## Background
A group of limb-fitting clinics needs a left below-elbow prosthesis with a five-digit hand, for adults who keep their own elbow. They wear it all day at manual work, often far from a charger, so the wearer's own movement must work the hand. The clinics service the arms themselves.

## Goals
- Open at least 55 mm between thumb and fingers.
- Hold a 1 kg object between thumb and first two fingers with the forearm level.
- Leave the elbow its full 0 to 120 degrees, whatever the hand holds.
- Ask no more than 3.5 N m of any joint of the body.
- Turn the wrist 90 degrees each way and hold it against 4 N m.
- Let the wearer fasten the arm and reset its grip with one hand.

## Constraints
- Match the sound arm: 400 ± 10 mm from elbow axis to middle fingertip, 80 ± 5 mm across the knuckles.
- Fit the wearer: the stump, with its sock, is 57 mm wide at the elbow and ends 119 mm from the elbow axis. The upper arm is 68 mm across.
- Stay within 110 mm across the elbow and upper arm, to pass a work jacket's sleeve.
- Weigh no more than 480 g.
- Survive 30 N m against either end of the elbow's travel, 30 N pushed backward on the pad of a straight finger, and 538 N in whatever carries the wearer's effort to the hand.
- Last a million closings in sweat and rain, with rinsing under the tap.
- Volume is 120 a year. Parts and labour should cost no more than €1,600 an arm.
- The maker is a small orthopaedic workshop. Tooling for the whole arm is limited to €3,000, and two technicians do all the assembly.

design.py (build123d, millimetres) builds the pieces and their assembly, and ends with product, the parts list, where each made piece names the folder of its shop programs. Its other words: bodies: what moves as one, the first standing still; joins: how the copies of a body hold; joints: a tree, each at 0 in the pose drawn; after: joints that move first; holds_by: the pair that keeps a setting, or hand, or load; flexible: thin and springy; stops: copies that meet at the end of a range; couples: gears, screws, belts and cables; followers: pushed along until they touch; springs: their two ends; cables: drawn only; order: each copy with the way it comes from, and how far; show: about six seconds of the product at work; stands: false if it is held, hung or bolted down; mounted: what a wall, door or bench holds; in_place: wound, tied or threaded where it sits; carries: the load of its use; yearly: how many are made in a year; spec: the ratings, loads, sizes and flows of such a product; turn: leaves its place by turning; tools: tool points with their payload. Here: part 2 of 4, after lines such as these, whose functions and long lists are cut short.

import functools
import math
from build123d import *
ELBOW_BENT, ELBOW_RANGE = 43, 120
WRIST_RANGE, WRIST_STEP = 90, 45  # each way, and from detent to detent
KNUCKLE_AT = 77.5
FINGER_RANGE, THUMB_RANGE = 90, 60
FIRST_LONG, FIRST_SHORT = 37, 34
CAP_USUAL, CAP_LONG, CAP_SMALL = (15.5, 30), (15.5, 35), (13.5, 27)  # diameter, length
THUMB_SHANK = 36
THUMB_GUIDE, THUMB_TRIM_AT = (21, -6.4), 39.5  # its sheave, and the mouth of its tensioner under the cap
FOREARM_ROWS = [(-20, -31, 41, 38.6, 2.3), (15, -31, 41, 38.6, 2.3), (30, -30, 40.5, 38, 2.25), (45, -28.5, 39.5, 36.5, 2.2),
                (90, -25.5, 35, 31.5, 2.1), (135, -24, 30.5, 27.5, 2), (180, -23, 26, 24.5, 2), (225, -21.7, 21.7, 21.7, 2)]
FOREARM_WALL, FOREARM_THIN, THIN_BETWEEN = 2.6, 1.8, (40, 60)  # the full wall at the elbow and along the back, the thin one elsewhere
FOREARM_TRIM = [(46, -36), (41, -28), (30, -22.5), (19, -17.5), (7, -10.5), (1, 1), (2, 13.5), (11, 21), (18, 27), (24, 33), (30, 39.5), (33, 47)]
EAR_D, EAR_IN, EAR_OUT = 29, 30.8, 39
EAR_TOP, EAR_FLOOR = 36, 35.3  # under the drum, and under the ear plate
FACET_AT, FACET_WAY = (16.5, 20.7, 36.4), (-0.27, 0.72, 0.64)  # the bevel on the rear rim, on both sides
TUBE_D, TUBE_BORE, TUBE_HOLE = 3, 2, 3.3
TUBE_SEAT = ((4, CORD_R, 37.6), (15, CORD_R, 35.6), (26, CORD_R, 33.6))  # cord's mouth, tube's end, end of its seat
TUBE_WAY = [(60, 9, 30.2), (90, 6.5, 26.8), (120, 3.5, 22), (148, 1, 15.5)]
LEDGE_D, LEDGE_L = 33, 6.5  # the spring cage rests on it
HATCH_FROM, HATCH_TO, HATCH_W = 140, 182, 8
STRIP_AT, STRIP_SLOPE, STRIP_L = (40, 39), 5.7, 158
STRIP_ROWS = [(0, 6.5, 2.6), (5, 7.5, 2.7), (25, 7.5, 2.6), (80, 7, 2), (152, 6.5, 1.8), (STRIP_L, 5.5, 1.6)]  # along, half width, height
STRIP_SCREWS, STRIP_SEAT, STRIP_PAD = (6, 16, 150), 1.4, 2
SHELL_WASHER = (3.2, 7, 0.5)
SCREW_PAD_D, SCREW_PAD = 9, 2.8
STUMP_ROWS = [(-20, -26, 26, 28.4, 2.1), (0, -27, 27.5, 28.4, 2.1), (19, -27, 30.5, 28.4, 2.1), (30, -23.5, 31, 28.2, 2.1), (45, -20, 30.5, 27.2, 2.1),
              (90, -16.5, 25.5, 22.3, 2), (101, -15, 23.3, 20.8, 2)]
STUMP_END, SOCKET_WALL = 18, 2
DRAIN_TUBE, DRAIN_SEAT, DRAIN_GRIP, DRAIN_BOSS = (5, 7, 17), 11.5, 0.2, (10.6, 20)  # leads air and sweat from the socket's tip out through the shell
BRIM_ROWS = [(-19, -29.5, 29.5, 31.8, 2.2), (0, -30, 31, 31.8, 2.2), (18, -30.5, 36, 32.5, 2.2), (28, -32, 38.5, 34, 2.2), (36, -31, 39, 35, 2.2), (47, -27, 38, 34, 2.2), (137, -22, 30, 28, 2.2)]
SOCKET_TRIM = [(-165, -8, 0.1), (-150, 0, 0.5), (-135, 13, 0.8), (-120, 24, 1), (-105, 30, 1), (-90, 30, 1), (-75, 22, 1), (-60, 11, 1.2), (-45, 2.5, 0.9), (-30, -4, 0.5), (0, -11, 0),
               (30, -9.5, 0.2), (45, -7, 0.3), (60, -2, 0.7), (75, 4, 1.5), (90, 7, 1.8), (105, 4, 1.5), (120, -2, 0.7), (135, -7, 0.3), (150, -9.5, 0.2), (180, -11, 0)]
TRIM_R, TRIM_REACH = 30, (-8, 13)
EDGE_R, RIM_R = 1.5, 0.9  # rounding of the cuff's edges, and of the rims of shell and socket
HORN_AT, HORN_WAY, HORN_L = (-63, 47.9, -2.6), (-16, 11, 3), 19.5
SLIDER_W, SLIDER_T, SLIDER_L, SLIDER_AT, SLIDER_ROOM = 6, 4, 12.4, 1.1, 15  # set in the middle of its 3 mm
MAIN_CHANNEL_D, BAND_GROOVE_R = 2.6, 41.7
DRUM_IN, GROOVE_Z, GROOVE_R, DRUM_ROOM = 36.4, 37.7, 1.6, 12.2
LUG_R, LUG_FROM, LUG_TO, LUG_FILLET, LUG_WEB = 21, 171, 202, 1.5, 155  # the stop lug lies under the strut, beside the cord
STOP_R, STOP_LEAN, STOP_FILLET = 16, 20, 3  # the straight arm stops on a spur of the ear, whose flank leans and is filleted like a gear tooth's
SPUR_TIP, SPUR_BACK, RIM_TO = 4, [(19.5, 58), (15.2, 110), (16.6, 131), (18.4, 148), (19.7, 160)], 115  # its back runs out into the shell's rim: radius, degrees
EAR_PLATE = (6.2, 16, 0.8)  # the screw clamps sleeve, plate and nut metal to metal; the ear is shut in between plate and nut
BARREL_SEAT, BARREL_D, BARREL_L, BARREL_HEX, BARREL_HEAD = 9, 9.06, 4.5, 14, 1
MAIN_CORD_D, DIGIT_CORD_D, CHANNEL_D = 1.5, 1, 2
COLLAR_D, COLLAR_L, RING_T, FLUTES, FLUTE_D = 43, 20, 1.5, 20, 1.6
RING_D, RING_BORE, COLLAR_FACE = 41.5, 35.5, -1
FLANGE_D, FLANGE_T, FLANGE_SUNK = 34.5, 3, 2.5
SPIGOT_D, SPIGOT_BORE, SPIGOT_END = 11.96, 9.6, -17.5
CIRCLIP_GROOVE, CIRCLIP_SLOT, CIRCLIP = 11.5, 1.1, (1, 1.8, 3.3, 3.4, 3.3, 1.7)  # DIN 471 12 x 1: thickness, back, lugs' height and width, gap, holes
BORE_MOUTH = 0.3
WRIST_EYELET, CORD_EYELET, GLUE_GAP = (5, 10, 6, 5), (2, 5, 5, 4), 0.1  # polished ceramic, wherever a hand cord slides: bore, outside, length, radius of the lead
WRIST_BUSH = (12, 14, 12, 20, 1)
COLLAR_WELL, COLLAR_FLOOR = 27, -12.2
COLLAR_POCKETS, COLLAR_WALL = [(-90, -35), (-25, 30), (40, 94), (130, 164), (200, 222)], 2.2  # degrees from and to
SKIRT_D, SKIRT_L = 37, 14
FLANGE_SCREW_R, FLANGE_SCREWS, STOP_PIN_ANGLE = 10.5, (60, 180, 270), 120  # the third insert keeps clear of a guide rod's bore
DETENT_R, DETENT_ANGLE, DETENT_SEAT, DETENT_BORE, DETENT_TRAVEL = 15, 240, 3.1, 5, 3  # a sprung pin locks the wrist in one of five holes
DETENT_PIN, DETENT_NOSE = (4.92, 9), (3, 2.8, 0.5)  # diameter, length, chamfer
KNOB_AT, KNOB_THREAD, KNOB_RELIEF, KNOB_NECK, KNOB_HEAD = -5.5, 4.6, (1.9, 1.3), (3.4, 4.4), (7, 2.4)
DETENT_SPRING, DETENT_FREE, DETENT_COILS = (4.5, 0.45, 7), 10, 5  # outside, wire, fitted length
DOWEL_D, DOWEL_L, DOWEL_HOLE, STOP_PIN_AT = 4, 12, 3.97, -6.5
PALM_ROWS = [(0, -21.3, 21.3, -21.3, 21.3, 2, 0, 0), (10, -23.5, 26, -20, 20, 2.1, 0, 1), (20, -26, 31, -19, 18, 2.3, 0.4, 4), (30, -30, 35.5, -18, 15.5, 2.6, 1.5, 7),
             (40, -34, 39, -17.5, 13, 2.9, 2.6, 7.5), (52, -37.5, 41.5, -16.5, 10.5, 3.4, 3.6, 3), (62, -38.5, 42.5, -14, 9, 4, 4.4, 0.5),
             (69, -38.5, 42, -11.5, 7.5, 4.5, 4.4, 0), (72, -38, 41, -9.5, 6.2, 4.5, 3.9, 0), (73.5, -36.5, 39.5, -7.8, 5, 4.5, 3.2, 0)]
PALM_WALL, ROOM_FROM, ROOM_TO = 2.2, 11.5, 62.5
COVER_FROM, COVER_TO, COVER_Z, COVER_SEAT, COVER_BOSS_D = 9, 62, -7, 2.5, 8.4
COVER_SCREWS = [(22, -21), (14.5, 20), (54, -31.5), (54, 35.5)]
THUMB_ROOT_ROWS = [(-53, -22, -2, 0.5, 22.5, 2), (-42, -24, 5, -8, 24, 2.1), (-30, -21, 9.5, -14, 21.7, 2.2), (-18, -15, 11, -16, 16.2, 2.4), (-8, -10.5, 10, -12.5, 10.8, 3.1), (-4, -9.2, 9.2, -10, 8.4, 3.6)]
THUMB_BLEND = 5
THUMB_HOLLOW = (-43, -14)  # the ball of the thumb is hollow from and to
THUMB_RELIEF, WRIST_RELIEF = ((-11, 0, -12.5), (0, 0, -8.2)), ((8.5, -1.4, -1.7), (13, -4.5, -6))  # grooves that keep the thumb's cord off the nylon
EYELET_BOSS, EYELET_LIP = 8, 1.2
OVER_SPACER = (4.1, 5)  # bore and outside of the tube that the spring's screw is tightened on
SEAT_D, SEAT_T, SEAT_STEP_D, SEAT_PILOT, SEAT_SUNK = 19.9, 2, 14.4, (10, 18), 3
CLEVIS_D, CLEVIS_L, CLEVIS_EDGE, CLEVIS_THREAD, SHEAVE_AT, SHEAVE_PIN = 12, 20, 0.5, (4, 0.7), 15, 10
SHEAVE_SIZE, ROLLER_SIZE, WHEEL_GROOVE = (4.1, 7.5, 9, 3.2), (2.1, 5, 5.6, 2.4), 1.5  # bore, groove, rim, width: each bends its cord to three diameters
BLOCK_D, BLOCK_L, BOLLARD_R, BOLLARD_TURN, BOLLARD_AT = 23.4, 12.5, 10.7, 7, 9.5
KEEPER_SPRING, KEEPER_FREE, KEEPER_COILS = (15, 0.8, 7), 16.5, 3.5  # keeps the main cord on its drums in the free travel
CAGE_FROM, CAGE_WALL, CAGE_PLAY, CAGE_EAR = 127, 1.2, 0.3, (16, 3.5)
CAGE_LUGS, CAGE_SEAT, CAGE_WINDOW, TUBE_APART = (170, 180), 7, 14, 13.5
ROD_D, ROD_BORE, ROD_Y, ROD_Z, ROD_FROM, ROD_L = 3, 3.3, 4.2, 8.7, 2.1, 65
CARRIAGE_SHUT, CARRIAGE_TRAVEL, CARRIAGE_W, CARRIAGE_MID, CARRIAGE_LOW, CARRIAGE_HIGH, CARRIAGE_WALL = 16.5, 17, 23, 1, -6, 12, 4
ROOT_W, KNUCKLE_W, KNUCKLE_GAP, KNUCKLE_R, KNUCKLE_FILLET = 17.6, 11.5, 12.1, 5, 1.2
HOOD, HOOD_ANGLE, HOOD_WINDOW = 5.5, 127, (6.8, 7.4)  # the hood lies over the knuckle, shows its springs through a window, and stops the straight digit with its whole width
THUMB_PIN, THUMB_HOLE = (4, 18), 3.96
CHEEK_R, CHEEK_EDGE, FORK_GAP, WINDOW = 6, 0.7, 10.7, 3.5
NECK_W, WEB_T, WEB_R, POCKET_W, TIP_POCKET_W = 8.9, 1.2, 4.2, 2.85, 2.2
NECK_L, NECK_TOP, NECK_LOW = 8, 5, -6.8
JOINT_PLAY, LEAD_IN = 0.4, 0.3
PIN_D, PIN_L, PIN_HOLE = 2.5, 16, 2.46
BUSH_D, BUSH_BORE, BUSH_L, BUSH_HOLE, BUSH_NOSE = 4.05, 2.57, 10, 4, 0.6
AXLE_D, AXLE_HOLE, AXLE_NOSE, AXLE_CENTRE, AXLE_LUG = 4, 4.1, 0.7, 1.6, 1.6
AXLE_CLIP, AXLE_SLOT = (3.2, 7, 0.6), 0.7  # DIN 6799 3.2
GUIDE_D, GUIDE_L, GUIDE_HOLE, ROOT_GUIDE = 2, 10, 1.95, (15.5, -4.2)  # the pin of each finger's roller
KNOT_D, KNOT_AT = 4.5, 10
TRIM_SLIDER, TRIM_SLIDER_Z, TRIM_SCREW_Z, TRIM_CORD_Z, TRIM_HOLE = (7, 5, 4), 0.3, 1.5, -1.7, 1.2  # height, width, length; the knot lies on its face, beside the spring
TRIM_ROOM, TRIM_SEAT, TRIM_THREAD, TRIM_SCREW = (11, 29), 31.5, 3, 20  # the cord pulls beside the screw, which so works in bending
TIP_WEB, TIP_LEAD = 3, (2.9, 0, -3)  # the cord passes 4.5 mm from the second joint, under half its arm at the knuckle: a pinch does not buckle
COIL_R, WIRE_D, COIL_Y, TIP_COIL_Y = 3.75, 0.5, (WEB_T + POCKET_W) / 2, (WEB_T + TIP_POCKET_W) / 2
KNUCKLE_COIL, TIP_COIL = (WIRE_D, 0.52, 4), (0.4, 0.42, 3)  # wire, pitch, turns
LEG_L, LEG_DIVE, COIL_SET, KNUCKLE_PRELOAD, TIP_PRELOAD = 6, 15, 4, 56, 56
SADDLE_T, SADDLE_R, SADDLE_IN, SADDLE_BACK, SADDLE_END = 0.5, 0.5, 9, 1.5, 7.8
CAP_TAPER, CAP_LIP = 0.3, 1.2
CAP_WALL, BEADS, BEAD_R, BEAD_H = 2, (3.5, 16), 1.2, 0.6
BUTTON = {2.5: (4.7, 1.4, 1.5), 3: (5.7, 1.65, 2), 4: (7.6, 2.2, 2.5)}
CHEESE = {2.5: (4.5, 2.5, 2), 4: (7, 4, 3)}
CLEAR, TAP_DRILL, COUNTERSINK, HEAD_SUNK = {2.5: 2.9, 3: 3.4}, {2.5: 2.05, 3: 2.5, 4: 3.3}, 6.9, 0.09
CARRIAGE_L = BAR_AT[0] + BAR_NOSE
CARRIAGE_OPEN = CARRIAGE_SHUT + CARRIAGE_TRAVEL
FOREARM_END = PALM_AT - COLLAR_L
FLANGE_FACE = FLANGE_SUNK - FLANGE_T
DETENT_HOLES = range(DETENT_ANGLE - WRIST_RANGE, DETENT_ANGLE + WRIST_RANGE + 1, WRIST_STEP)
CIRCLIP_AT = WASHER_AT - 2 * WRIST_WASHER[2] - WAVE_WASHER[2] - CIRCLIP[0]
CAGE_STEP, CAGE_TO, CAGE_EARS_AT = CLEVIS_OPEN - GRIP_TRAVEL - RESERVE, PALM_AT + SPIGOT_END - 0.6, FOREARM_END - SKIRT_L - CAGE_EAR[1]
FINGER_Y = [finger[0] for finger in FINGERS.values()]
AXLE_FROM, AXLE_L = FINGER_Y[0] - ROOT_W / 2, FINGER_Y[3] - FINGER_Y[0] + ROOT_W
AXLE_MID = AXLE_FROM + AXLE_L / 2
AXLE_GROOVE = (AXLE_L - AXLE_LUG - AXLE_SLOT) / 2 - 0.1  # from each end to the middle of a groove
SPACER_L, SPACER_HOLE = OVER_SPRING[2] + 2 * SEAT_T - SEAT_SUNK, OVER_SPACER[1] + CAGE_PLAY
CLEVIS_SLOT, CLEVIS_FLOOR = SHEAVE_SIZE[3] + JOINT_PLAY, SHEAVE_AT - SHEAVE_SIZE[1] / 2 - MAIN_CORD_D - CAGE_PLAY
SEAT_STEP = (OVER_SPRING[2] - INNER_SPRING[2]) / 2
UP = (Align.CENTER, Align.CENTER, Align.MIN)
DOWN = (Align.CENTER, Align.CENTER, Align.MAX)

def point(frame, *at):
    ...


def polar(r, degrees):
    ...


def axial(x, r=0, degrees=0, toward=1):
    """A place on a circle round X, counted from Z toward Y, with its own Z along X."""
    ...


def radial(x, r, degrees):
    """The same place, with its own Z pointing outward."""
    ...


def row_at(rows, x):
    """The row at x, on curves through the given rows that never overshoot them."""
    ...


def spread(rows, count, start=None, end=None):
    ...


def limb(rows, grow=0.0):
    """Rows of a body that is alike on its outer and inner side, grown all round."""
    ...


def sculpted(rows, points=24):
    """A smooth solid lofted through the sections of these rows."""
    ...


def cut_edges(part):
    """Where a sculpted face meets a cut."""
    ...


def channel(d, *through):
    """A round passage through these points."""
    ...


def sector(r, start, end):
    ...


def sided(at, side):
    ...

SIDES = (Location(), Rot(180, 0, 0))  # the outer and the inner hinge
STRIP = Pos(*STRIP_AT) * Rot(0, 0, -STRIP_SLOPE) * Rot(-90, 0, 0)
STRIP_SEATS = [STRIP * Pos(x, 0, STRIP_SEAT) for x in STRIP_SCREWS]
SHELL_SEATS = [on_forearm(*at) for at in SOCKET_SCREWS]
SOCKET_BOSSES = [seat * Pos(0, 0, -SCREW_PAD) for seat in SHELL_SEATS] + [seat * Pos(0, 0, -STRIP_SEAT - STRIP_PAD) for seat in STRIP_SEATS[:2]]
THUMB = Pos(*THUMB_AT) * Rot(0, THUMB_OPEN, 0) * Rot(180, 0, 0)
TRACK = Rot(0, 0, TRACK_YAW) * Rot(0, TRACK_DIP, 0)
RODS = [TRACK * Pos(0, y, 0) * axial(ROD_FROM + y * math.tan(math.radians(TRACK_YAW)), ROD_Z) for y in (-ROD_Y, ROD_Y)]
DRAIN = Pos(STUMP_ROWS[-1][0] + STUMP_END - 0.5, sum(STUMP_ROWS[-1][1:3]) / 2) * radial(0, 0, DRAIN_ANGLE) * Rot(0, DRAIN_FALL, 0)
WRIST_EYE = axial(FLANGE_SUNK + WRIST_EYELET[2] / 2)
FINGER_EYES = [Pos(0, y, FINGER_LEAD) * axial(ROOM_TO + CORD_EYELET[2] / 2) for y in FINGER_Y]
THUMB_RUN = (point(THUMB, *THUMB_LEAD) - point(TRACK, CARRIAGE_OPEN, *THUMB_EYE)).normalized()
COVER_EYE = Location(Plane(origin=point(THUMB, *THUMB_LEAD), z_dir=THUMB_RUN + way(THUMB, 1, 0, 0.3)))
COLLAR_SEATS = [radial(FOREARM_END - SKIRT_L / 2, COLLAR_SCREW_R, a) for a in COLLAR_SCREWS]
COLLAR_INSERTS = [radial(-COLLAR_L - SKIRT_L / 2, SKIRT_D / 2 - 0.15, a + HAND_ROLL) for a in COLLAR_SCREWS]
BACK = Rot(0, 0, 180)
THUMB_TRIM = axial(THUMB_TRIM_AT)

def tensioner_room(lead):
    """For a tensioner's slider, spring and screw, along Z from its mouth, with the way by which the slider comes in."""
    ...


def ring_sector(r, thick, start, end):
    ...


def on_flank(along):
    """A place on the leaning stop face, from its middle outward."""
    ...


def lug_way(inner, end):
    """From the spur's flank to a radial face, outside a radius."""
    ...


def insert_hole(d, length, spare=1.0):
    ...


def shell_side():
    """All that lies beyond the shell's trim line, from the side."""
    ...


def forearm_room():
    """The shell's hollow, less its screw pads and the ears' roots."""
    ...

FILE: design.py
def make_forearm_shell():
    with BuildPart() as shell:
        add(sculpted(limb(spread(FOREARM_ROWS, 17))))
        extrude(shell_side().moved(Pos(0, 0, -60)), amount=120, dir=(0, 0, 1), mode=Mode.INTERSECT)
        fillet(cut_edges(shell.part).filter_by(lambda edge: edge.center().X < FOREARM_TRIM[0][0]), RIM_R)
        add(forearm_room(), mode=Mode.SUBTRACT)
        for side, sign in zip(SIDES, (1, -1)):
            with BuildSketch(Plane.XY.offset(sign * EAR_IN)):  # the spur
                Polygon((0, 0), *(polar(*at) for at in SPUR_BACK), on_flank(SPUR_TIP), polar(STOP_R, LUG_TO), align=None)
            extrude(amount=sign * (EAR_TOP - EAR_IN))
            with Locations(Plane(origin=sided(FACET_AT, sign), z_dir=sided(FACET_WAY, sign))):
                Cylinder(EAR_D, 10, align=UP, mode=Mode.SUBTRACT)
            with Locations(side * Pos(0, 0, EAR_IN)):
                Cylinder(EAR_D / 2, EAR_OUT - EAR_IN, align=UP, rotation=(0, 0, 180))
            with Locations(side * Pos(0, 0, EAR_IN)):
                Cylinder(BARREL_SEAT / 2, EAR_OUT - EAR_IN, align=UP, mode=Mode.SUBTRACT)
            with BuildSketch(Plane.XY.offset(sign * (EAR_FLOOR - BARREL_L))):  # the barrel nut's head
                RegularPolygon(BARREL_HEX / 2 + 0.1, 6, major_radius=False)
            extrude(amount=BARREL_HEAD, both=True, mode=Mode.SUBTRACT)
            with BuildSketch(Plane.XY.offset(sign * EAR_TOP)):  # room for the drum, and for the cord round it and over the spur
                Circle(DRUM_ROOM)
                add(sector(LUG_R, RIM_TO, LUG_TO + ELBOW_RANGE))
            extrude(amount=sign * 6, mode=Mode.SUBTRACT)
            with Locations(side * Pos(0, 0, EAR_FLOOR)):
                Cylinder(EAR_PLATE[1] / 2 + 0.2, 2, align=UP, mode=Mode.SUBTRACT)
            with BuildSketch(Plane.XY.offset(sign * EAR_FLOOR)):  # the lug's way, from the spur to the shell's rim
                add(lug_way(DRUM_ROOM, LUG_TO + ELBOW_RANGE))
            extrude(amount=16, both=True, mode=Mode.SUBTRACT)
            with Locations(Rot(0, 0, LUG_TO + ELBOW_RANGE) * Pos(DRUM_ROOM, 0, sign * EAR_OUT) * Rot(45, 0, 0)):  # clears the lug's fillet
                Box(DRUM_ROOM, LUG_FILLET, LUG_FILLET, mode=Mode.SUBTRACT)
            mouth, start, end = (Vector(sided(at, sign)) for at in TUBE_SEAT)
            add(channel(CHANNEL_D, mouth - (start - mouth) * 0.2, start + (start - mouth) * 0.1), mode=Mode.SUBTRACT)
            add(channel(TUBE_HOLE, start, end + (end - start) * 0.6), mode=Mode.SUBTRACT)
        with Locations(axial(FOREARM_END)):  # the seat of the collar's skirt, and two ledges with notches for the cage's ears
            Cylinder((SKIRT_D + JOINT_PLAY) / 2, SKIRT_L + LEAD_IN, align=DOWN, mode=Mode.SUBTRACT)
            Cylinder(LEDGE_D / 2, SKIRT_L + LEDGE_L + 1, align=DOWN, mode=Mode.SUBTRACT)
        with BuildSketch(Plane.YZ.offset(FOREARM_END - SKIRT_L)):
            Circle(SKIRT_D / 2)
            Rectangle(2 * SKIRT_D, CAGE_EAR[0] + 2 * FOREARM_WALL, mode=Mode.SUBTRACT)
        extrude(amount=-LEDGE_L - 1, mode=Mode.SUBTRACT)
        with BuildSketch(Plane.YZ.offset(CAGE_EARS_AT)):
            add(cage_ears(JOINT_PLAY))
        extrude(amount=LEDGE_L, mode=Mode.SUBTRACT)
        with Locations(*COLLAR_SEATS):
            Cylinder(COUNTERSINK / 2, 2, align=UP, mode=Mode.SUBTRACT)
            Cone(CLEAR[3] / 2, COUNTERSINK / 2, (COUNTERSINK - CLEAR[3]) / 2, align=DOWN, mode=Mode.SUBTRACT)
            Cylinder(CLEAR[3] / 2, 5, align=DOWN, mode=Mode.SUBTRACT)
        with BuildSketch(Plane(STRIP)):  # the strip's flat seat
            with Locations((STRIP_L / 2, 0)):
                Rectangle(STRIP_L + 2 * JOINT_PLAY, 2 * STRIP_ROWS[1][1] + JOINT_PLAY)
        extrude(amount=5, mode=Mode.SUBTRACT)
        with BuildSketch(Plane(STRIP)):  # the hatch through which the tubes are led
            with Locations(((HATCH_FROM + HATCH_TO) / 2 - STRIP_AT[0], 0)):
                SlotOverall(HATCH_TO - HATCH_FROM, HATCH_W)
        extrude(amount=-5, mode=Mode.SUBTRACT)
        with Locations(*SHELL_SEATS):
            Cylinder(SHELL_WASHER[1] / 2 + 0.2, 2, align=UP, mode=Mode.SUBTRACT)
        with Locations(*SHELL_SEATS, *STRIP_SEATS[:2]):
            Cylinder(CLEAR[3] / 2, 12, mode=Mode.SUBTRACT)
        with Locations(STRIP * Pos(STRIP_SCREWS[2], 0, 0)):
            add(insert_hole(3, 4, 1.2), mode=Mode.SUBTRACT)
        with Locations(DRAIN):
            Cylinder(DRAIN_TUBE[1] / 2, 2 * DRAIN_BOSS[1], align=UP, mode=Mode.SUBTRACT)
    return shell.part


def make_lower_strip():
    with BuildPart() as strip:
        add(sculpted([(x, -half, half, -high, high, 4) for x, half, high in spread(STRIP_ROWS, 33)]))
        split(bisect_by=Plane.XY)
        with Locations(*((x, 0, STRIP_SEAT) for x in STRIP_SCREWS)):
            Cylinder(BUTTON[3][0] / 2 + 0.2, 3, align=UP, mode=Mode.SUBTRACT)
            Cylinder(CLEAR[3] / 2, 6, mode=Mode.SUBTRACT)
    return strip.part


def stump(grow, start):
    """The stump's shape with its round end, grown all round."""
    rows = limb(spread(STUMP_ROWS, 17, start), grow)
    x, y0, y1, z0, z1, n = rows[-1]
    for degrees in (20, 40, 58, 72, 82):
        c, s = polar(1, degrees)
        c -= 0.08 * s * c
        rows.append((x + (STUMP_END + grow) * s, (y0 + y1) / 2 - c * (y1 - y0) / 2, (y0 + y1) / 2 + c * (y1 - y0) / 2, c * z0, c * z1, n))
    return sculpted(rows)


def brim_waste():
    """All that lies above the brim's edge."""
    rows = spread(SOCKET_TRIM, 24)
    rings = [Edge.make_spline([radial(x + flare * out, TRIM_R + out, degrees).position for degrees, x, flare in rows], periodic=True, parameters=list(range(25))) for out in TRIM_REACH]
    return Solid.extrude(Face.make_surface_from_curves(*rings), (-70, 0, 0))


def make_socket():
    """The inner socket, shaped from a scan and worn over a stump sock. Its inside is smoothed and left unpainted."""
    with BuildPart() as under_shell:  # what the shell covers is stepped down to the socket's own wall
        extrude(shell_side().moved(Pos(-JOINT_PLAY, 0, 0)), amount=60, both=True)
        add(stump(SOCKET_WALL, -18), mode=Mode.SUBTRACT)
    with BuildPart() as socket:
        add(sculpted(limb(spread(BRIM_ROWS, 27))))
        add(stump(0, -20), mode=Mode.SUBTRACT)
        add(brim_waste(), mode=Mode.SUBTRACT)
        fillet(socket.faces().filter_by(GeomType.BSPLINE).sort_by(SortBy.AREA)[0].edges().filter_by(lambda edge: edge.length > TRIM_R), RIM_R)
        add(under_shell.part, mode=Mode.SUBTRACT)
        with Locations(*(side * Pos(0, 0, EAR_IN - LEAD_IN) for side in SIDES)):  # flats behind the ears
            Cylinder(EAR_D / 2 + 1, 5, align=UP, mode=Mode.SUBTRACT)
        add(socket_bosses())
        with Locations(*SOCKET_BOSSES):
            add(insert_hole(3, 3, 0.5), mode=Mode.SUBTRACT)
        with Locations(DRAIN):  # the only opening at its end, and the seat of the drain tube
            add(round_ended(DRAIN_TUBE[0], DRAIN_BOSS[1]), mode=Mode.SUBTRACT)
            with Locations((0, 0, DRAIN_BOSS[1])):
                CounterSinkHole((DRAIN_TUBE[1] - DRAIN_GRIP) / 2, DRAIN_TUBE[1] / 2 + 0.5, DRAIN_BOSS[1] - DRAIN_SEAT, 60)
    return socket.part


def round_ended(d, length):
    """A rod along Z, with a half ball about the origin."""
    with BuildPart() as rod:
        with BuildSketch(Plane.XZ):
            add(sector(d / 2, 270, 360))
            Rectangle(d / 2, length, align=Align.MIN)
        revolve(axis=Axis.Z)
    return rod.part


def socket_bosses():
    with BuildPart() as bosses:
        with Locations(*SOCKET_BOSSES):
            Cylinder(SCREW_PAD_D / 2, 8, align=DOWN)
        add(round_ended(*DRAIN_BOSS).moved(DRAIN))
        add(stump(SOCKET_WALL / 2, -18), mode=Mode.SUBTRACT)
    return bosses.part


def tube_line(sign):
    start, end = (Vector(sided(at, sign)) for at in TUBE_SEAT[1:])
    mouth = Vector(CAGE_LUGS[0], 0, sign * TUBE_APART)
    with BuildLine() as line:
        Line(start, end)
        Spline(end, *(sided(at, sign) for at in TUBE_WAY), mouth, tangents=((end - start).normalized(), (1, 0, 0)))
        Line(mouth, mouth + Vector(CAGE_SEAT, 0, 0))
    return line.wire()


def make_guide_tube(sign):
    line = tube_line(sign)
    with BuildPart() as tube:
        with BuildSketch(Plane(origin=line @ 0, z_dir=line % 0)):
            Circle(TUBE_D / 2)
            Circle(TUBE_BORE / 2, mode=Mode.SUBTRACT)
        sweep(path=line)
    return tube.part


# ---------------------------------------------------------------- Overtravel unit
def cage_ears(play):
    with BuildSketch() as ears:
        Circle((SKIRT_D + play) / 2 - LEAD_IN)
        Rectangle(2 * SKIRT_D, CAGE_EAR[0] + play, mode=Mode.INTERSECT)
    return ears.sketch


def make_spring_cage():
    """Guides block and spring, and holds both tubes. It is threaded on the bench, goes in by the wrist, and the collar keeps it there."""
    wide, narrow = BLOCK_D / 2 + CAGE_PLAY, SEAT_D / 2 + CAGE_PLAY
    lugs_from, lugs_to = CAGE_LUGS
    with BuildPart() as cage:
        with BuildSketch():
            Polygon((CAGE_FROM, 0), (CAGE_TO, 0), (CAGE_TO, wide + CAGE_WALL - LEAD_IN), (CAGE_TO - 1, wide + CAGE_WALL), (CAGE_STEP - 3, wide + CAGE_WALL),
                    (CAGE_STEP - 4.5, narrow + CAGE_WALL), (CAGE_FROM, narrow + CAGE_WALL), align=None)
        revolve(axis=Axis.X)
        with BuildSketch(Plane.YZ.offset(CAGE_EARS_AT)):
            add(cage_ears(0))
        extrude(amount=CAGE_EAR[1])
        with BuildSketch(Plane.YZ.offset(lugs_from)):
            SlotCenterToCenter(2 * TUBE_APART, TUBE_HOLE + 2 * CAGE_WALL, 90)
        extrude(amount=lugs_to - lugs_from)
        with Locations(axial(CAGE_STEP)):
            Cylinder(wide, CAGE_TO - CAGE_STEP, align=UP, mode=Mode.SUBTRACT)
            Cylinder(narrow, CAGE_STEP - CAGE_FROM, align=DOWN, mode=Mode.SUBTRACT)
            Cone(narrow, narrow + LEAD_IN, 0.8, align=DOWN, mode=Mode.SUBTRACT)
        with Locations(*(axial(lugs_from, z, toward=-1) for z in (TUBE_APART, -TUBE_APART))):
            CounterSinkHole(TUBE_HOLE / 2, TUBE_HOLE / 2 + LEAD_IN, CAGE_SEAT, 60)
            Cylinder(CHANNEL_D / 2 + 0.1, lugs_to - lugs_from + 2, align=DOWN, mode=Mode.SUBTRACT)
        with BuildSketch():  # the strands lie open between tubes and block
            with Locations((lugs_to, 0)):
                Rectangle(CAGE_EARS_AT - 1 - lugs_to, 2 * CHANNEL_D, align=(Align.MIN, Align.CENTER))
            with Locations(((CAGE_FROM + lugs_from) / 2, 0)):
                SlotOverall(lugs_from - CAGE_FROM - 6, CAGE_WINDOW)
        extrude(amount=BLOCK_D, both=True, mode=Mode.SUBTRACT)
    return cage.part


def bollard_line():
    """Half the main cord's way round the draw block, seen along Z."""
    with BuildLine() as line:
        lead = Line((-1, 0), (BOLLARD_AT - BOLLARD_TURN, 0))
        bend = JernArc(lead @ 1, (1, 0), BOLLARD_TURN, 90)
        Line(bend @ 1, (BOLLARD_AT, BLOCK_D))
    return line.wire()


def make_draw_block():
    """A ring that slides over the clevis. The main cord's bight lies in its open groove, and lifts out when the hand is drawn off."""
    with BuildPart() as block:
        with Locations(axial(0)):
            Cylinder(BLOCK_D / 2, BLOCK_L, align=UP)
        chamfer(block.edges().filter_by(GeomType.CIRCLE), LEAD_IN)
        with BuildSketch():
            trace(bollard_line(), CHANNEL_D)
        extrude(amount=BLOCK_D, both=True, mode=Mode.SUBTRACT)
        with Locations(axial(0)):
            Cylinder(BOLLARD_R - MAIN_CORD_D / 2, BLOCK_L, align=UP)
            Cylinder(CLEVIS_D / 2 + CAGE_PLAY, BLOCK_L, align=UP, mode=Mode.SUBTRACT)
            Cylinder(KEEPER_SPRING[0] / 2 + CAGE_PLAY, KEEPER_SPRING[2], align=UP, mode=Mode.SUBTRACT)
    return block.part


def make_spring_seat():
    """Its step centres the outer spring and carries the inner one, which the long pilot keeps from buckling."""
    with BuildPart() as seat:
        Cylinder(SEAT_D / 2, SEAT_T, align=DOWN)
        chamfer(seat.edges().sort_by(Axis.Z)[0], LEAD_IN)
        Cylinder(SEAT_STEP_D / 2, SEAT_STEP, align=UP)
        chamfer(seat.edges().sort_by(Axis.Z)[-1], LEAD_IN)
        Cylinder(SEAT_PILOT[0] / 2, SEAT_PILOT[1], align=UP)
        fillet(seat.edges().sort_by(Axis.Z)[-1], 1.5)
        with Locations(Pos(0, 0, -SEAT_T) * SIDES[1]):
            CounterBoreHole(SPACER_HOLE / 2, CHEESE[4][0] / 2 + CAGE_PLAY, SEAT_SUNK)
    return seat.part


def make_spring_spacer():
    """Clamped between the screw's head and the clevis, it fixes the springs' preload. The near seat slides on it."""
    return make_ring(*OVER_SPACER, SPACER_L)


def make_clevis():
    """Tapped for the spring screw, and forked for the sheave that the hand cord runs round."""
    with BuildPart() as clevis:
        Cylinder(CLEVIS_D / 2, CLEVIS_L, align=UP)
        chamfer(clevis.edges().filter_by(GeomType.CIRCLE), CLEVIS_EDGE)
        Cylinder(CLEVIS_THREAD[0] / 2, CLEVIS_FLOOR, align=UP, mode=Mode.SUBTRACT)
        with Locations((0, 0, CLEVIS_FLOOR)):
            Box(CLEVIS_SLOT, 2 * CLEVIS_D, CLEVIS_L, align=UP, mode=Mode.SUBTRACT)
        with Locations((0, 0, SHEAVE_AT)):
            Cylinder(DOWEL_HOLE / 2, 2 * CLEVIS_D, rotation=(0, 90, 0), mode=Mode.SUBTRACT)
    return clevis.part


def make_sheave(size=SHEAVE_SIZE):
    bore, groove, rim, width = size
    with BuildPart() as wheel:
        with BuildSketch(Plane.XZ):
            with Locations((bore / 2, 0)):
                Rectangle((rim - bore) / 2, width, align=(Align.MIN, Align.CENTER))
            with Locations((groove / 2 + WHEEL_GROOVE, 0)):
                Circle(WHEEL_GROOVE, mode=Mode.SUBTRACT)
        revolve(axis=Axis.Z)
    return wheel.part


def make_guide_roller():
    return make_sheave(ROLLER_SIZE)

# ---------------------------------------------------------------- Wrist
def make_collar():
    with BuildPart() as collar:
        with BuildSketch(Plane.YZ.offset(-COLLAR_L)):
            Circle(COLLAR_D / 2)
        extrude(amount=COLLAR_L - RING_T)
        chamfer(collar.edges().filter_by(GeomType.CIRCLE), 0.4)
        with Locations(axial(COLLAR_FACE)):  # centres the friction ring
            Cylinder(RING_BORE / 2 - 0.1, RING_T, align=DOWN)
        with BuildSketch(Plane.YZ):
            with PolarLocations(COLLAR_D / 2 + 0.2, FLUTES, 180 / FLUTES):
                Circle(FLUTE_D / 2)
            Circle(WRIST_BUSH[1] / 2)
        extrude(amount=-COLLAR_L, mode=Mode.SUBTRACT)
        with Locations(axial(-COLLAR_L)):
            Cylinder(SKIRT_D / 2, SKIRT_L, align=DOWN)
        chamfer(collar.edges().sort_by(Axis.X)[0], 0.8)
        with Locations(axial(COLLAR_FLOOR)):
            Cylinder(COLLAR_WELL / 2, COLLAR_L + SKIRT_L, align=DOWN, mode=Mode.SUBTRACT)
            Cone(WRIST_BUSH[1] / 2 + 0.4, WRIST_BUSH[1] / 2, 0.4, align=UP, mode=Mode.SUBTRACT)
        inner, skirt, body, front, back = COLLAR_WELL / 2, SKIRT_D / 2 - COLLAR_WALL, (COLLAR_D - FLUTE_D) / 2 - COLLAR_WALL, -2 * COLLAR_WALL, -COLLAR_L - SKIRT_L
        for start, end in COLLAR_POCKETS:  # pockets between the ribs that carry the bush and centre the cage
            with BuildSketch(Plane(Rot(90 - end, 0, 0))):
                Polygon((back, inner), (front, inner), (front, body), (5 - COLLAR_L, body), (2 - COLLAR_L, skirt), (back, skirt), align=None)
            revolve(axis=Axis.X, revolution_arc=end - start, mode=Mode.SUBTRACT)
        with Locations(*(at * Pos(0, 0, 1) for at in COLLAR_INSERTS)):
            add(insert_hole(3, 4, 3), mode=Mode.SUBTRACT)
        spring_at = FLANGE_FACE - DETENT_PIN[1] - DETENT_SPRING[2]
        with Locations(axial(spring_at - 1.2, DETENT_R, DETENT_ANGLE)):  # the detent's boss and bore, and the slot for its knob
            Cylinder(DETENT_BORE / 2 + 1.2, DETENT_SPRING[2], align=UP)
        with Locations(axial(spring_at, DETENT_R, DETENT_ANGLE)):
            Cylinder(DETENT_BORE / 2, COLLAR_L, align=UP, mode=Mode.SUBTRACT)
        with BuildSketch(Plane(radial(FLANGE_FACE + KNOB_AT - DETENT_TRAVEL / 2 + JOINT_PLAY / 2, DETENT_R, DETENT_ANGLE))):
            SlotCenterToCenter(DETENT_TRAVEL, KNOB_NECK[0] + JOINT_PLAY)
        extrude(amount=COLLAR_D / 2, mode=Mode.SUBTRACT)
        short = math.degrees(0.2 / FLANGE_SCREW_R)
        with BuildSketch(Plane.YZ):  # the stop pin's slot
            with BuildLine(mode=Mode.PRIVATE):
                arc = CenterArc((0, 0), FLANGE_SCREW_R, 90 - STOP_PIN_ANGLE - WRIST_RANGE + short, 2 * (WRIST_RANGE - short))
            SlotArc(arc, DOWEL_D + 0.4)
        extrude(amount=STOP_PIN_AT - 0.5, mode=Mode.SUBTRACT)
    return collar.part


def make_spigot():
    """Its axis is Z, toward the hand."""
    face, bore, shank, groove = FLANGE_FACE, SPIGOT_BORE / 2, SPIGOT_D / 2, CIRCLIP_GROOVE / 2
    with BuildPart() as spigot:
        with BuildSketch(Plane.XZ):
            Polygon((bore + BORE_MOUTH, SPIGOT_END), (shank - LEAD_IN, SPIGOT_END), (shank, SPIGOT_END + LEAD_IN),
                    (shank, CIRCLIP_AT), (groove, CIRCLIP_AT), (groove, CIRCLIP_AT + CIRCLIP_SLOT), (shank, CIRCLIP_AT + CIRCLIP_SLOT), (shank, face),
                    (FLANGE_D / 2, face), (FLANGE_D / 2, FLANGE_SUNK - LEAD_IN), (FLANGE_D / 2 - LEAD_IN, FLANGE_SUNK), (bore + BORE_MOUTH, FLANGE_SUNK), (bore, FLANGE_SUNK - BORE_MOUTH), (bore, SPIGOT_END + BORE_MOUTH), align=None)
        revolve(axis=Axis.Z)
        with Locations(*(Pos(*at, face) * Rot(180, 0, 0) for at in flange_holes(FLANGE_SCREW_R, FLANGE_SCREWS))):
            CounterSinkHole(CLEAR[3] / 2, COUNTERSINK / 2, FLANGE_T + 1, 90)
        with Locations(*flange_holes(DETENT_R, DETENT_HOLES)):
            Hole(DETENT_SEAT / 2)
        with Locations(*flange_holes(FLANGE_SCREW_R, [STOP_PIN_ANGLE])):
            Hole(DOWEL_HOLE / 2)
    return spigot.part


def flange_holes(r, angles):
    return [polar(r, 180 - a) for a in angles]


def make_detent_pin():
    (body, length), (nose, reach, lead) = DETENT_PIN, DETENT_NOSE
    with BuildPart() as pin:
        Cylinder(body / 2, length, align=DOWN)
        Cylinder(nose / 2, reach, align=UP)
        chamfer(pin.edges().sort_by(Axis.Z)[-1], lead)
        with Locations((0, 0, KNOB_AT)):
            Cylinder(2.5 / 2, 2 * body, rotation=(0, 90, 0), mode=Mode.SUBTRACT)
    return pin.part


def make_detent_knob():
    """Screwed into the detent pin by its knurled head; a thumb slides it back to free the wrist."""
    with BuildPart() as knob:
        Cylinder(2.5 / 2, KNOB_THREAD, align=UP)
        chamfer(knob.edges().sort_by(Axis.Z)[-1], LEAD_IN)
        add(make_ring(KNOB_RELIEF[0], KNOB_NECK[0], KNOB_RELIEF[1]), mode=Mode.SUBTRACT)
        Cylinder(KNOB_NECK[0] / 2, KNOB_NECK[1], align=DOWN)
        with Locations((0, 0, -KNOB_NECK[1])):
            Cylinder(KNOB_HEAD[0] / 2, KNOB_HEAD[1], align=DOWN)
    return knob.part


def make_ring(bore, outside, thick):
    with BuildPart() as ring:
        with BuildSketch():
            Circle(outside / 2)
            Circle(bore / 2, mode=Mode.SUBTRACT)
        extrude(amount=thick)
    return ring.part


def make_friction_ring():
    return make_ring(RING_BORE, RING_D, RING_T)


def make_coil_spring(outside, wire, fitted):
    return make_ring(outside - 2 * wire, outside, fitted)


# ---------------------------------------------------------------- The joint that all digits share
def leg_seat(toward):
    """The slot under whose roof a return spring's leg bears, from the side."""
    with BuildSketch() as seat:
        with Locations(Rot(0, 0, -toward * LEG_DIVE) * Pos(toward * (LEG_L + 0.5) / 2, COIL_R + WIRE_D / 2)):
            Rectangle(LEG_L + 0.5, 2 * WIRE_D, align=(Align.CENTER, Align.MAX))
    return seat.sketch


@functools.cache
def pin_hole(d, width):
    """A hole along Y with a lead-in at both faces."""
    r, half = d / 2, width / 2
    with BuildPart() as hole:
        with BuildSketch():
            Polygon((0, -half - LEAD_IN), (r + 2 * LEAD_IN, -half - LEAD_IN), (r, LEAD_IN - half), (r, half - LEAD_IN), (r + 2 * LEAD_IN, half + LEAD_IN), (0, half + LEAD_IN), align=None)
        revolve(axis=Axis.Y)
    return hole.part


@functools.cache
def tongue():
    """A second joint's root at -X and its round nose. The root's sloped face is the stop when folded; the nose's square corner is the stop when straight."""
    top, low = NECK_TOP, NECK_LOW
    with BuildPart() as part:
        with BuildSketch(Plane.XZ) as side:
            Polygon((-NECK_L, low), (low, low), (-WEB_R, -WEB_R), (0, -WEB_R), (WINDOW, 0), (WINDOW, top + SADDLE_T), (0, top + SADDLE_T), (-1, top), (-NECK_L, top), align=None)
            fillet(side.vertices().sort_by_distance((-WEB_R, -WEB_R, 0))[0], KNUCKLE_FILLET)  # the ring runs into its root without a neck
            Circle(WEB_R)
        extrude(amount=NECK_W / 2, both=True)
        add(pin_hole(BUSH_HOLE, NECK_W), mode=Mode.SUBTRACT)
    return part.part


@functools.cache
def knuckle():
    """A full ring without a neck, on a root at -X. The root's lower slope is the stop when folded, and the hood bears on its upper one when straight."""
    seat = polar(NECK_L, HOOD_ANGLE)
    with BuildPart() as part:
        with BuildSketch(Plane.XZ) as side:
            Polygon((-NECK_L, NECK_LOW), (NECK_LOW, NECK_LOW), (-KNUCKLE_R, -KNUCKLE_R), (0, -KNUCKLE_R), (0, 0), seat, (-NECK_L, seat[1]), align=None)
            fillet(side.vertices().sort_by_distance((-KNUCKLE_R, -KNUCKLE_R, 0))[0], KNUCKLE_FILLET)
            Circle(KNUCKLE_R)
        extrude(amount=KNUCKLE_W / 2, both=True)
        add(pin_hole(AXLE_HOLE, KNUCKLE_W), mode=Mode.SUBTRACT)
    return part.part


@functools.cache
def spring_pocket(width, back):
    """Room for one spring and its leg. Two of them leave three webs, of which the outer ones carry side loads."""
    with BuildPart() as pocket:
        with BuildSketch(Plane.XZ):
            Circle(WEB_R + 0.1)
            Polygon((-back, -NECK_L), (NECK_L, -NECK_L), (NECK_L, NECK_L), (-back, NECK_L), align=None)
            add(leg_seat(-1))
        extrude(amount=width / 2, both=True)
    return pocket.part


@functools.cache
def knuckle_pocket():
    return spring_pocket(POCKET_W, WINDOW - 1)


@functools.cache
def fork_room():
    """What is cut from a first segment's far end to make its fork; the shank lies toward +X."""
    with BuildPart() as room:
        with BuildSketch(Plane.XZ):
            Polygon((-10, -12), (12, -12), (WEB_R + JOINT_PLAY, -WEB_R - JOINT_PLAY), (WEB_R + JOINT_PLAY, 0), (WINDOW, 0), (WINDOW, 12), (-10, 12), align=None)
            Circle(WEB_R + JOINT_PLAY)
            add(leg_seat(1))
        extrude(amount=FORK_GAP / 2, both=True)
        add(pin_hole(PIN_HOLE, PIN_L + 0.2))
    return room.part


@functools.cache
def hood_room(bore, width):
    """What is cut from a digit's root. It is lowered over its knuckle, and so presses the springs' legs down."""
    r = KNUCKLE_R + JOINT_PLAY
    with BuildPart() as room:
        with BuildSketch(Plane.XZ):
            Polygon((-10, -12), (12, -12), (r, -r), (r, 0), (0, 0), polar(14, HOOD_ANGLE), align=None)
            Circle(r)
        extrude(amount=KNUCKLE_GAP / 2, both=True)
        with BuildSketch(Plane.XZ):  # the hood's stop face runs on over both cheeks
            add(ring_sector(CHEEK_R + 0.1, CHEEK_R, HOOD_ANGLE, 180))
        extrude(amount=width, both=True)
        with BuildSketch(Plane.XZ):
            with Locations(Rot(0, 0, -LEG_DIVE) * Pos(0, COIL_R + WIRE_D / 2)):
                Rectangle(LEG_L + 0.5, NECK_L, align=(Align.MIN, Align.MAX))
        extrude(amount=HOOD_WINDOW[1] / 2, both=True)
        with BuildSketch():
            with Locations((WINDOW + JOINT_PLAY, 0)):
                RectangleRounded(*HOOD_WINDOW, 1, align=(Align.MAX, Align.CENTER))
        extrude(amount=12)
        add(pin_hole(bore, width))
    return room.part


def knuckle_side(length, fold=FINGER_RANGE):
    """A digit's root from the side: a round cheek, the hood that stops it straight and the slope that stops it folded."""
    with BuildSketch() as side:
        Circle(CHEEK_R)
        slope = polar(16, fold - 135)
        Polygon((0, 0), slope, (length, slope[1]), (length, 10), (-HOOD, 10), (-HOOD, 0), align=None)
    return side.sketch


def make_joint_bush():
    # Its outside is knurled to bite into the tongue; the knurl is not drawn
    with BuildPart() as bush:
        Cylinder(BUSH_D / 2, BUSH_L)
        chamfer(bush.edges().sort_by(Axis.Z)[-1], BUSH_NOSE)
        Hole(BUSH_BORE / 2)
    return bush.part


def make_knuckle_axle():
    with BuildPart() as axle:
        Cylinder(AXLE_D / 2, AXLE_L, align=UP)
        chamfer(axle.edges().filter_by(GeomType.CIRCLE), AXLE_NOSE)
        with Locations(*((0, 0, z - AXLE_SLOT / 2) for z in (AXLE_GROOVE, AXLE_L - AXLE_GROOVE))):
            add(make_ring(AXLE_CLIP[0], AXLE_CLIP[1], AXLE_SLOT), mode=Mode.SUBTRACT)
        with Locations(Location(), Pos(0, 0, AXLE_L) * SIDES[1]):  # centres for the lathe
            Cone(AXLE_CENTRE / 2, 0, AXLE_CENTRE / 2, align=UP, mode=Mode.SUBTRACT)
    return axle.part


def coil_ends(size):
    """Where a return spring's coil starts and ends, and the way the wire runs there."""
    (_, pitch, turns), half = size, LEG_DIVE + COIL_SET / 2
    rise = pitch * (turns + half / 180)
    return [(Vector(*polar(COIL_R, 90 + s * half), s * rise / 2), Vector(*polar(1, 180 + s * half))) for s in (-1, 1)]


def make_return_spring(size=KNUCKLE_COIL):
    thick, pitch, _ = size
    (start, way_in), (end, way_out) = coil_ends(size)
    with BuildPart() as spring:
        with BuildLine() as wire:
            Line(start - way_in * LEG_L, start)
            add(Edge.make_helix(pitch, end.Z - start.Z, COIL_R, (0, 0, start.Z)).rotate(Axis.Z, 90 - LEG_DIVE - COIL_SET / 2))
            Line(end, end + way_out * LEG_L)
        with BuildSketch(Plane(origin=start - way_in * LEG_L, z_dir=way_in)):
            Circle(thick / 2)
        sweep(path=wire.wire())
    return spring.part


def saddle_cheek():
    """One side of the saddle, below its bend."""
    with BuildSketch() as cheek:
        Circle(WEB_R)
        with Locations((SADDLE_END / 2, 0)):
            Rectangle(SADDLE_END, 2 * WEB_R)
        with Locations((SADDLE_BACK, 0)):
            Rectangle(SADDLE_END - SADDLE_BACK, NECK_TOP - SADDLE_R, align=Align.MIN)
        Circle(BUSH_HOLE / 2, mode=Mode.SUBTRACT)
    return cheek.sketch


def make_saddle():
    with BuildPart() as saddle:
        with BuildSketch(Plane.YZ.offset(SADDLE_BACK)):
            RectangleRounded(SADDLE_IN + 2 * SADDLE_T, 2 * (NECK_TOP + SADDLE_T), SADDLE_R + SADDLE_T)
            RectangleRounded(SADDLE_IN, 2 * NECK_TOP, SADDLE_R, mode=Mode.SUBTRACT)
            with Locations((0, NECK_TOP - SADDLE_R)):
                Rectangle(20, 20, align=(Align.CENTER, Align.MAX), mode=Mode.SUBTRACT)
        extrude(amount=SADDLE_END - SADDLE_BACK)
        with BuildSketch(Plane.XZ.offset(SADDLE_IN / 2), Plane.XZ.offset(-SADDLE_IN / 2 - SADDLE_T)):
            add(saddle_cheek())
        extrude(amount=SADDLE_T)
    return saddle.part


# ---------------------------------------------------------------- Digits
def digit(rows):
    return sculpted([(x, -half, half, low, top, n) for x, half, low, top, n in spread(rows, 15)])


def make_first_segment(length=FIRST_LONG):
    rows = [(-7, ROOT_W / 2 - 0.1, -7.6, 8, 5), (2, ROOT_W / 2, -7.8, 8, 5), (9, 8.1, -7.8, 7.1, 3.8), (length / 2 + 3, 6.1, -6.8, 5.8, 2.8),
            (length - 8, 7.3, -7.6, 6.2, 3.6), (length - 1, 8.1, -7.6, 6.6, 4.5), (length + 7, 7.8, -7.6, 6.5, 4.5)]  # x, half width, palm side, back, fullness
    with BuildPart() as segment:
        add(digit(rows))
        with BuildSketch(Plane.XZ):
            add(knuckle_side(length - 12))
            Polygon((length - 12, -12), (length, 0), (length + 1, CHEEK_R - 0.1), (length - 12, 9), align=None)
            with Locations((length, 0)):
                Circle(CHEEK_R)
        extrude(amount=10, both=True, mode=Mode.INTERSECT)
        fillet(cut_edges(segment.part), CHEEK_EDGE)
        add(hood_room(AXLE_HOLE, ROOT_W), mode=Mode.SUBTRACT)
        with Locations(Pos(length, 0, 0) * BACK):
            add(fork_room(), mode=Mode.SUBTRACT)
        with Locations((length / 2, 0, ROOT_GUIDE[1] + ROLLER_SIZE[1] / 2 + DIGIT_CORD_D + CAGE_PLAY)):  # the cord's slot
            Box(length, CHANNEL_D, 10, align=DOWN, mode=Mode.SUBTRACT)
        add(wheel_room(ROOT_GUIDE, ROLLER_SIZE, DIGIT_CORD_D, GUIDE_HOLE), mode=Mode.SUBTRACT)
    return segment.part


def wheel_room(at, size, cord_d, hole):
    """A roller's pocket, open to the palm side, with its pin's hole. The roof keeps the cord in the groove"""
    _, groove, rim, width = size
    with BuildPart() as room:
        with Locations((at[0], 0, at[1])):
            Cylinder(hole / 2, 20, rotation=(90, 0, 0))
            with Locations((0, 0, groove / 2 + cord_d + CAGE_PLAY)):
                Box(rim + 2 * JOINT_PLAY, width + JOINT_PLAY, 2 * rim, align=DOWN)
    return room.part


def thimble(d, length):
    """Half the section of a cap or its core: a slight cone with a round end, along Y."""
    tip = d / 2 - CAP_TAPER
    with BuildSketch() as half:
        with BuildLine():
            Polyline((0, length), (0, 0), (d / 2, 0), (tip, length - tip))
            RadiusArc((tip, length - tip), (0, length), -tip)
        make_face()
    return half.sketch


@functools.cache
def cap_core(d, length):
    """What fills a cap, with the grooves for its beads, along Z."""
    with BuildPart() as core:
        with BuildSketch(Plane.XZ):
            add(thimble(d - 2 * CAP_WALL, length - CAP_WALL))
            with Locations(*((d / 2 - CAP_WALL - CAP_TAPER * at / length + BEAD_R - BEAD_H, at) for at in BEADS)):
                Circle(BEAD_R, mode=Mode.SUBTRACT)
        revolve(axis=Axis.Z)
    return core.part


def make_cap(size=CAP_USUAL):
    with BuildPart() as cap:
        with BuildSketch(Plane.XZ) as half:
            add(thimble(*size))
            fillet(half.vertices().sort_by(Axis.X)[-1], CAP_LIP)
        revolve(axis=Axis.Z)
        add(cap_core(*size), mode=Mode.SUBTRACT)
    return cap.part


def knot_room(start, cap_at):
    """The cord's hole and the pocket for its knot, which the cap covers."""
    with BuildPart() as room:
        add(channel(CHANNEL_D, start, (cap_at + KNOT_AT, 0, 0)))
        with Locations((cap_at + KNOT_AT, 0, -2.2)):
            Cylinder(KNOT_D / 2, 10, align=UP)
    return room.part


def trim_room():
    """The cord's hole and the room for a loop's tensioner. The slider drops in from the back, and its screw is reached at the tip once the cap is off"""
    (start, end), (high, wide, _), head = TRIM_ROOM, TRIM_SLIDER, BUTTON[TRIM_THREAD][0] + JOINT_PLAY
    with BuildPart() as room:
        add(channel(CHANNEL_D, TIP_LEAD, (start + 1, 0, TRIM_CORD_Z)))
        with Locations((start, 0, TRIM_SLIDER_Z - (high + JOINT_PLAY) / 2)):
            Box(end - start, wide + JOINT_PLAY, 2 * high, align=(Align.MIN, Align.CENTER, Align.MIN))
        with Locations(axial(TRIM_SEAT, TRIM_SCREW_Z)):
            Cylinder(CLEAR[TRIM_THREAD] / 2, TRIM_SEAT - end, align=DOWN)
            Cylinder(head / 2, 10, align=UP)
            Box(high, head, 10, align=(Align.MAX, Align.CENTER, Align.MIN))  # the head's recess is open to the back
    return room.part


def make_finger_slider():
    with BuildPart() as slider:
        with Locations((-TRIM_SLIDER_Z, 0)):
            Box(*TRIM_SLIDER, align=DOWN)
        with Locations((-TRIM_SCREW_Z, 0)):
            Hole(TRIM_THREAD / 2)
        with Locations((-TRIM_CORD_Z, 0)):
            CounterSinkHole(TRIM_HOLE / 2, TRIM_HOLE / 2 + LEAD_IN, counter_sink_angle=90)
    return slider.part


def make_end_segment(size=CAP_USUAL):
    with BuildPart() as segment:
        add(tongue().moved(BACK))
        with Locations(*(Pos(0, y, NECK_TOP) * axial(SADDLE_BACK - 0.3) * Rot(0, 0, 45) for y in (-NECK_W / 2, NECK_W / 2))):  # room for the saddle's bends
            Box(SADDLE_R + 0.1, SADDLE_R + 0.1, NECK_L, align=UP, mode=Mode.SUBTRACT)
        with Locations(axial(NECK_L) * Rot(0, 0, 90)):
            add(cap_core(*size))
        with Locations((0, -TIP_COIL_Y), (0, TIP_COIL_Y)):
            add(spring_pocket(TIP_POCKET_W, WINDOW).moved(BACK), mode=Mode.SUBTRACT)
        with BuildSketch(Plane.XZ) as bed:  # the cord lies on the middle web, between the springs
            add(ring_sector(TIP_WEB, WEB_R + 0.5 - TIP_WEB, 200, 330))
            fillet(bed.vertices().sort_by_distance((*polar(TIP_WEB, 330), 0))[0], KNUCKLE_FILLET)
            add(ring_sector(WEB_R, NECK_L - WEB_R, 270, 315))
        extrude(amount=WEB_T / 2 + 0.1, both=True, mode=Mode.SUBTRACT)
        add(trim_room() if size == CAP_USUAL else knot_room(TIP_LEAD, NECK_L), mode=Mode.SUBTRACT)
    return segment.part


def make_thumb():
    rows = [(-7, 9, -7.6, 8.2, 5), (2, 9.1, -9, 8.2, 5), (12, 8.1, -11, 7.4, 3.6), (21, 7.4, -11.4, 7.2, 3), (28, 8.6, -9.5, 8.4, 2.4), (THUMB_SHANK, 7.7, -7.7, 7.7, 2)]
    with BuildPart() as thumb:
        add(digit(rows))
        with BuildSketch(Plane.XZ):
            add(knuckle_side(THUMB_SHANK + 1, THUMB_RANGE))
        extrude(amount=10, both=True, mode=Mode.INTERSECT)
        with Locations(axial(THUMB_SHANK) * Rot(0, 0, 90)):
            add(cap_core(*CAP_USUAL))
        add(hood_room(THUMB_HOLE, THUMB_PIN[1] + 0.2), mode=Mode.SUBTRACT)
        add(wheel_room(THUMB_GUIDE, SHEAVE_SIZE, MAIN_CORD_D, DOWEL_HOLE), mode=Mode.SUBTRACT)
        x, z = THUMB_GUIDE[0], THUMB_GUIDE[1] + (SHEAVE_SIZE[1] + MAIN_CORD_D) / 2
        with BuildSketch(Plane.XZ):  # the cord's slot and its straight way to the tensioner
            Polygon((0, -14), (x, -14), (x, z + 1), (x - 3, z + 1), (0, -CHEEK_R), align=None)
        extrude(amount=MAIN_CHANNEL_D / 2, both=True, mode=Mode.SUBTRACT)
        add(channel(TUBE_D, (x + 4, 0, z + JOINT_PLAY), (THUMB_TRIM_AT + 1, 0, 0)), mode=Mode.SUBTRACT)
        with Locations(THUMB_TRIM):  # the slider drops in from the back, and its screw is reached at the tip once the cap is off
            add(tensioner_room(1), mode=Mode.SUBTRACT)
            with Locations((-SLIDER_W / 2, 0, SLIDER_ROOM)):
                Box(2 * SLIDER_W, SLIDER_T + JOINT_PLAY, SLIDER_ROOM + 1, align=DOWN, mode=Mode.SUBTRACT)
            with Locations((0, 0, HORN_L)):
                Cylinder(CHEESE[2.5][0] / 2 + 0.25, 10, align=UP, mode=Mode.SUBTRACT)
    return thumb.part


# ---------------------------------------------------------------- Palm
@functools.cache
def palm_shell():
    """The whole hollow palm, before its cover is parted off."""
    skin = [row_at(PALM_ROWS, x) for x in (*range(0, 66, 5), 68, 70.5, 72.3, PALM_ROWS[-1][0])]
    hollow = [(x, y0 + PALM_WALL, y1 - PALM_WALL, z0 + PALM_WALL, z1 - PALM_WALL, n, 0.8 * ridge, ball) for x, y0, y1, z0, z1, n, ridge, ball in spread(PALM_ROWS, 9, ROOM_FROM, ROOM_TO)]
    with BuildPart() as room:
        add(sculpted(hollow, 72))
        add(sculpted([(x, y0 + PALM_WALL, y1 - PALM_WALL, z0 + PALM_WALL, z1 - PALM_WALL, n) for x, y0, y1, z0, z1, n in spread(THUMB_ROOT_ROWS, 7, *THUMB_HOLLOW)]).moved(THUMB))
        with Locations(*COVER_SCREWS):
            Cylinder(COVER_BOSS_D / 2, 60, mode=Mode.SUBTRACT)
        for x, toward in ((CARRIAGE_OPEN + CARRIAGE_L, 1), (CARRIAGE_SHUT, -1)):  # the carriage's stops, with the hand open and shut
            with BuildSketch(Plane(TRACK * axial(x, ROD_Z, toward=toward))):
                SlotCenterToCenter(2 * ROD_Y, 2 * ROD_D, 90)
            extrude(amount=10, mode=Mode.SUBTRACT)
    with BuildPart() as shell:
        add(sculpted(skin, 72))
        add(sculpted(spread(THUMB_ROOT_ROWS, 13)).moved(THUMB))
        *mound, hand = shell.faces().filter_by(GeomType.BSPLINE).sort_by(SortBy.AREA)
        fillet([edge for face in mound for edge in face.edges() if edge in hand.edges()], THUMB_BLEND)
        add(room.part, mode=Mode.SUBTRACT)
    return shell.part


def cover_block(play):
    """What belongs to the cover, with the key that locates it sideways."""
    with BuildPart() as block:
        with Locations(((COVER_FROM + COVER_TO) / 2, 0, COVER_Z)):
            Box(COVER_TO - COVER_FROM - 2 * play, 120, 60, align=DOWN)
        with Locations((COVER_FROM + play, 0, COVER_Z)):
            Box(4, 6 - 2 * play, 1.7 - play, align=(Align.MIN, Align.CENTER, Align.MIN))
    return block.part


def cheek_room(width):
    """Room for a digit's cheeks, the slope that it folds against, and the seat of its hood."""
    with BuildPart() as room:
        with BuildSketch(Plane.XZ):
            Circle(CHEEK_R + JOINT_PLAY)
            Polygon((0, 0), (-14, -14), (-14, -18), (0, -18), align=None)
            add(sector(16, 90, HOOD_ANGLE))
        extrude(amount=width / 2, both=True)
    return room.part


def eyelet_seat(size, lead):
    """An eyelet's seat along Z: the way in, a shoulder, and a mouth that flares clear of the cord"""
    bore, outside, length, bend = size
    seat, mouth = (outside + GLUE_GAP) / 2, bore / 2 + bend - math.sqrt(bend**2 - length**2 / 4) + 0.1
    with BuildPart() as room:
        with BuildSketch(Plane.XZ):
            Polygon((0, -length / 2 - lead), (seat, -length / 2 - lead), (seat, length / 2), (mouth, length / 2), (mouth + length / 3, length + 0.9), (0, length + 0.9), align=None)
        revolve(axis=Axis.Z)
    return room.part


def eyelet_boss(behind=0):
    with BuildPart() as boss:
        with Locations((0, 0, CORD_EYELET[2] / 2 + EYELET_LIP)):
            Cylinder(EYELET_BOSS / 2, CORD_EYELET[2] + EYELET_LIP + behind, align=DOWN)
        fillet(boss.edges().sort_by(Axis.Z)[-1], RIM_R)
    return boss.part


def make_palm():
    with BuildPart() as palm:
        add(palm_shell())
        add(cover_block(0), mode=Mode.SUBTRACT)
        with Locations((KNUCKLE_AT, AXLE_MID, 0)):
            add(cheek_room(AXLE_L + ROOT_W), mode=Mode.SUBTRACT)
        with Locations(*((KNUCKLE_AT, y, 0) for y in FINGER_Y)):
            add(knuckle())
            with Locations((0, -COIL_Y), (0, COIL_Y)):
                add(knuckle_pocket(), mode=Mode.SUBTRACT)
        with BuildSketch(Plane.XZ.offset(-AXLE_MID)):  # the axle's clips lie against this lug
            with Locations((KNUCKLE_AT, 0)):
                Circle(WEB_R)
                Rectangle(NECK_L, 2 * WEB_R, align=(Align.MAX, Align.CENTER))
                Circle(AXLE_HOLE / 2, mode=Mode.SUBTRACT)
        extrude(amount=AXLE_LUG / 2, both=True)
        with Locations(*FINGER_EYES):
            add(eyelet_boss())
            add(eyelet_seat(CORD_EYELET, 1), mode=Mode.SUBTRACT)
        with Locations(axial(FLANGE_SUNK)):  # the spigot's pilot
            Cylinder(FLANGE_D / 2 + 0.2, FLANGE_T, align=DOWN, mode=Mode.SUBTRACT)
        with Locations(WRIST_EYE):
            add(eyelet_seat(WRIST_EYELET, 1), mode=Mode.SUBTRACT)
        add(channel(TUBE_HOLE, *WRIST_RELIEF), mode=Mode.SUBTRACT)
        with Locations(*(axial(FLANGE_SUNK, FLANGE_SCREW_R, a, -1) for a in FLANGE_SCREWS)):
            add(insert_hole(3, 4, 2), mode=Mode.SUBTRACT)
        with Locations(axial(FLANGE_SUNK, FLANGE_SCREW_R, STOP_PIN_ANGLE)):
            Cylinder(DOWEL_D / 2 + 0.15, STOP_PIN_AT + DOWEL_L - FLANGE_SUNK + 0.5, align=UP, mode=Mode.SUBTRACT)
        with Locations(*(at * Pos(0, 0, ROD_L + 0.3) for at in RODS)):
            Cylinder(ROD_D / 2 + 0.1, ROD_L + 2, align=DOWN, mode=Mode.SUBTRACT)
        with Locations(*(Pos(*at, COVER_Z) * SIDES[1] for at in COVER_SCREWS)):
            add(insert_hole(2.5, 4), mode=Mode.SUBTRACT)
    return palm.part


def make_palm_cover():
    with BuildPart() as cover:
        add(palm_shell())
        add(cover_block(0.2), mode=Mode.INTERSECT)
        with Locations(THUMB):
            add(cheek_room(26), mode=Mode.SUBTRACT)
            add(knuckle())
            with Locations((0, -COIL_Y), (0, COIL_Y)):
                add(knuckle_pocket(), mode=Mode.SUBTRACT)
        with Locations(COVER_EYE):  # the thumb's cord runs free from the carriage to this eyelet
            add(eyelet_boss(1))
            add(eyelet_seat(CORD_EYELET, 12), mode=Mode.SUBTRACT)
        add(channel(CORD_EYELET[1] - 1, COVER_EYE.position - THUMB_RUN * 4, COVER_EYE.position - THUMB_RUN * 18), mode=Mode.SUBTRACT)
        add(channel(TUBE_D, *(point(THUMB, *at) for at in THUMB_RELIEF)), mode=Mode.SUBTRACT)
        with Locations(*((*at, COVER_Z - COVER_SEAT) for at in COVER_SCREWS)):
            Cylinder(CLEAR[2.5] / 2, 2 * COVER_SEAT + 1, mode=Mode.SUBTRACT)
            Cylinder(BUTTON[2.5][0] / 2 + 0.3, 26, align=DOWN, mode=Mode.SUBTRACT)
    return cover.part
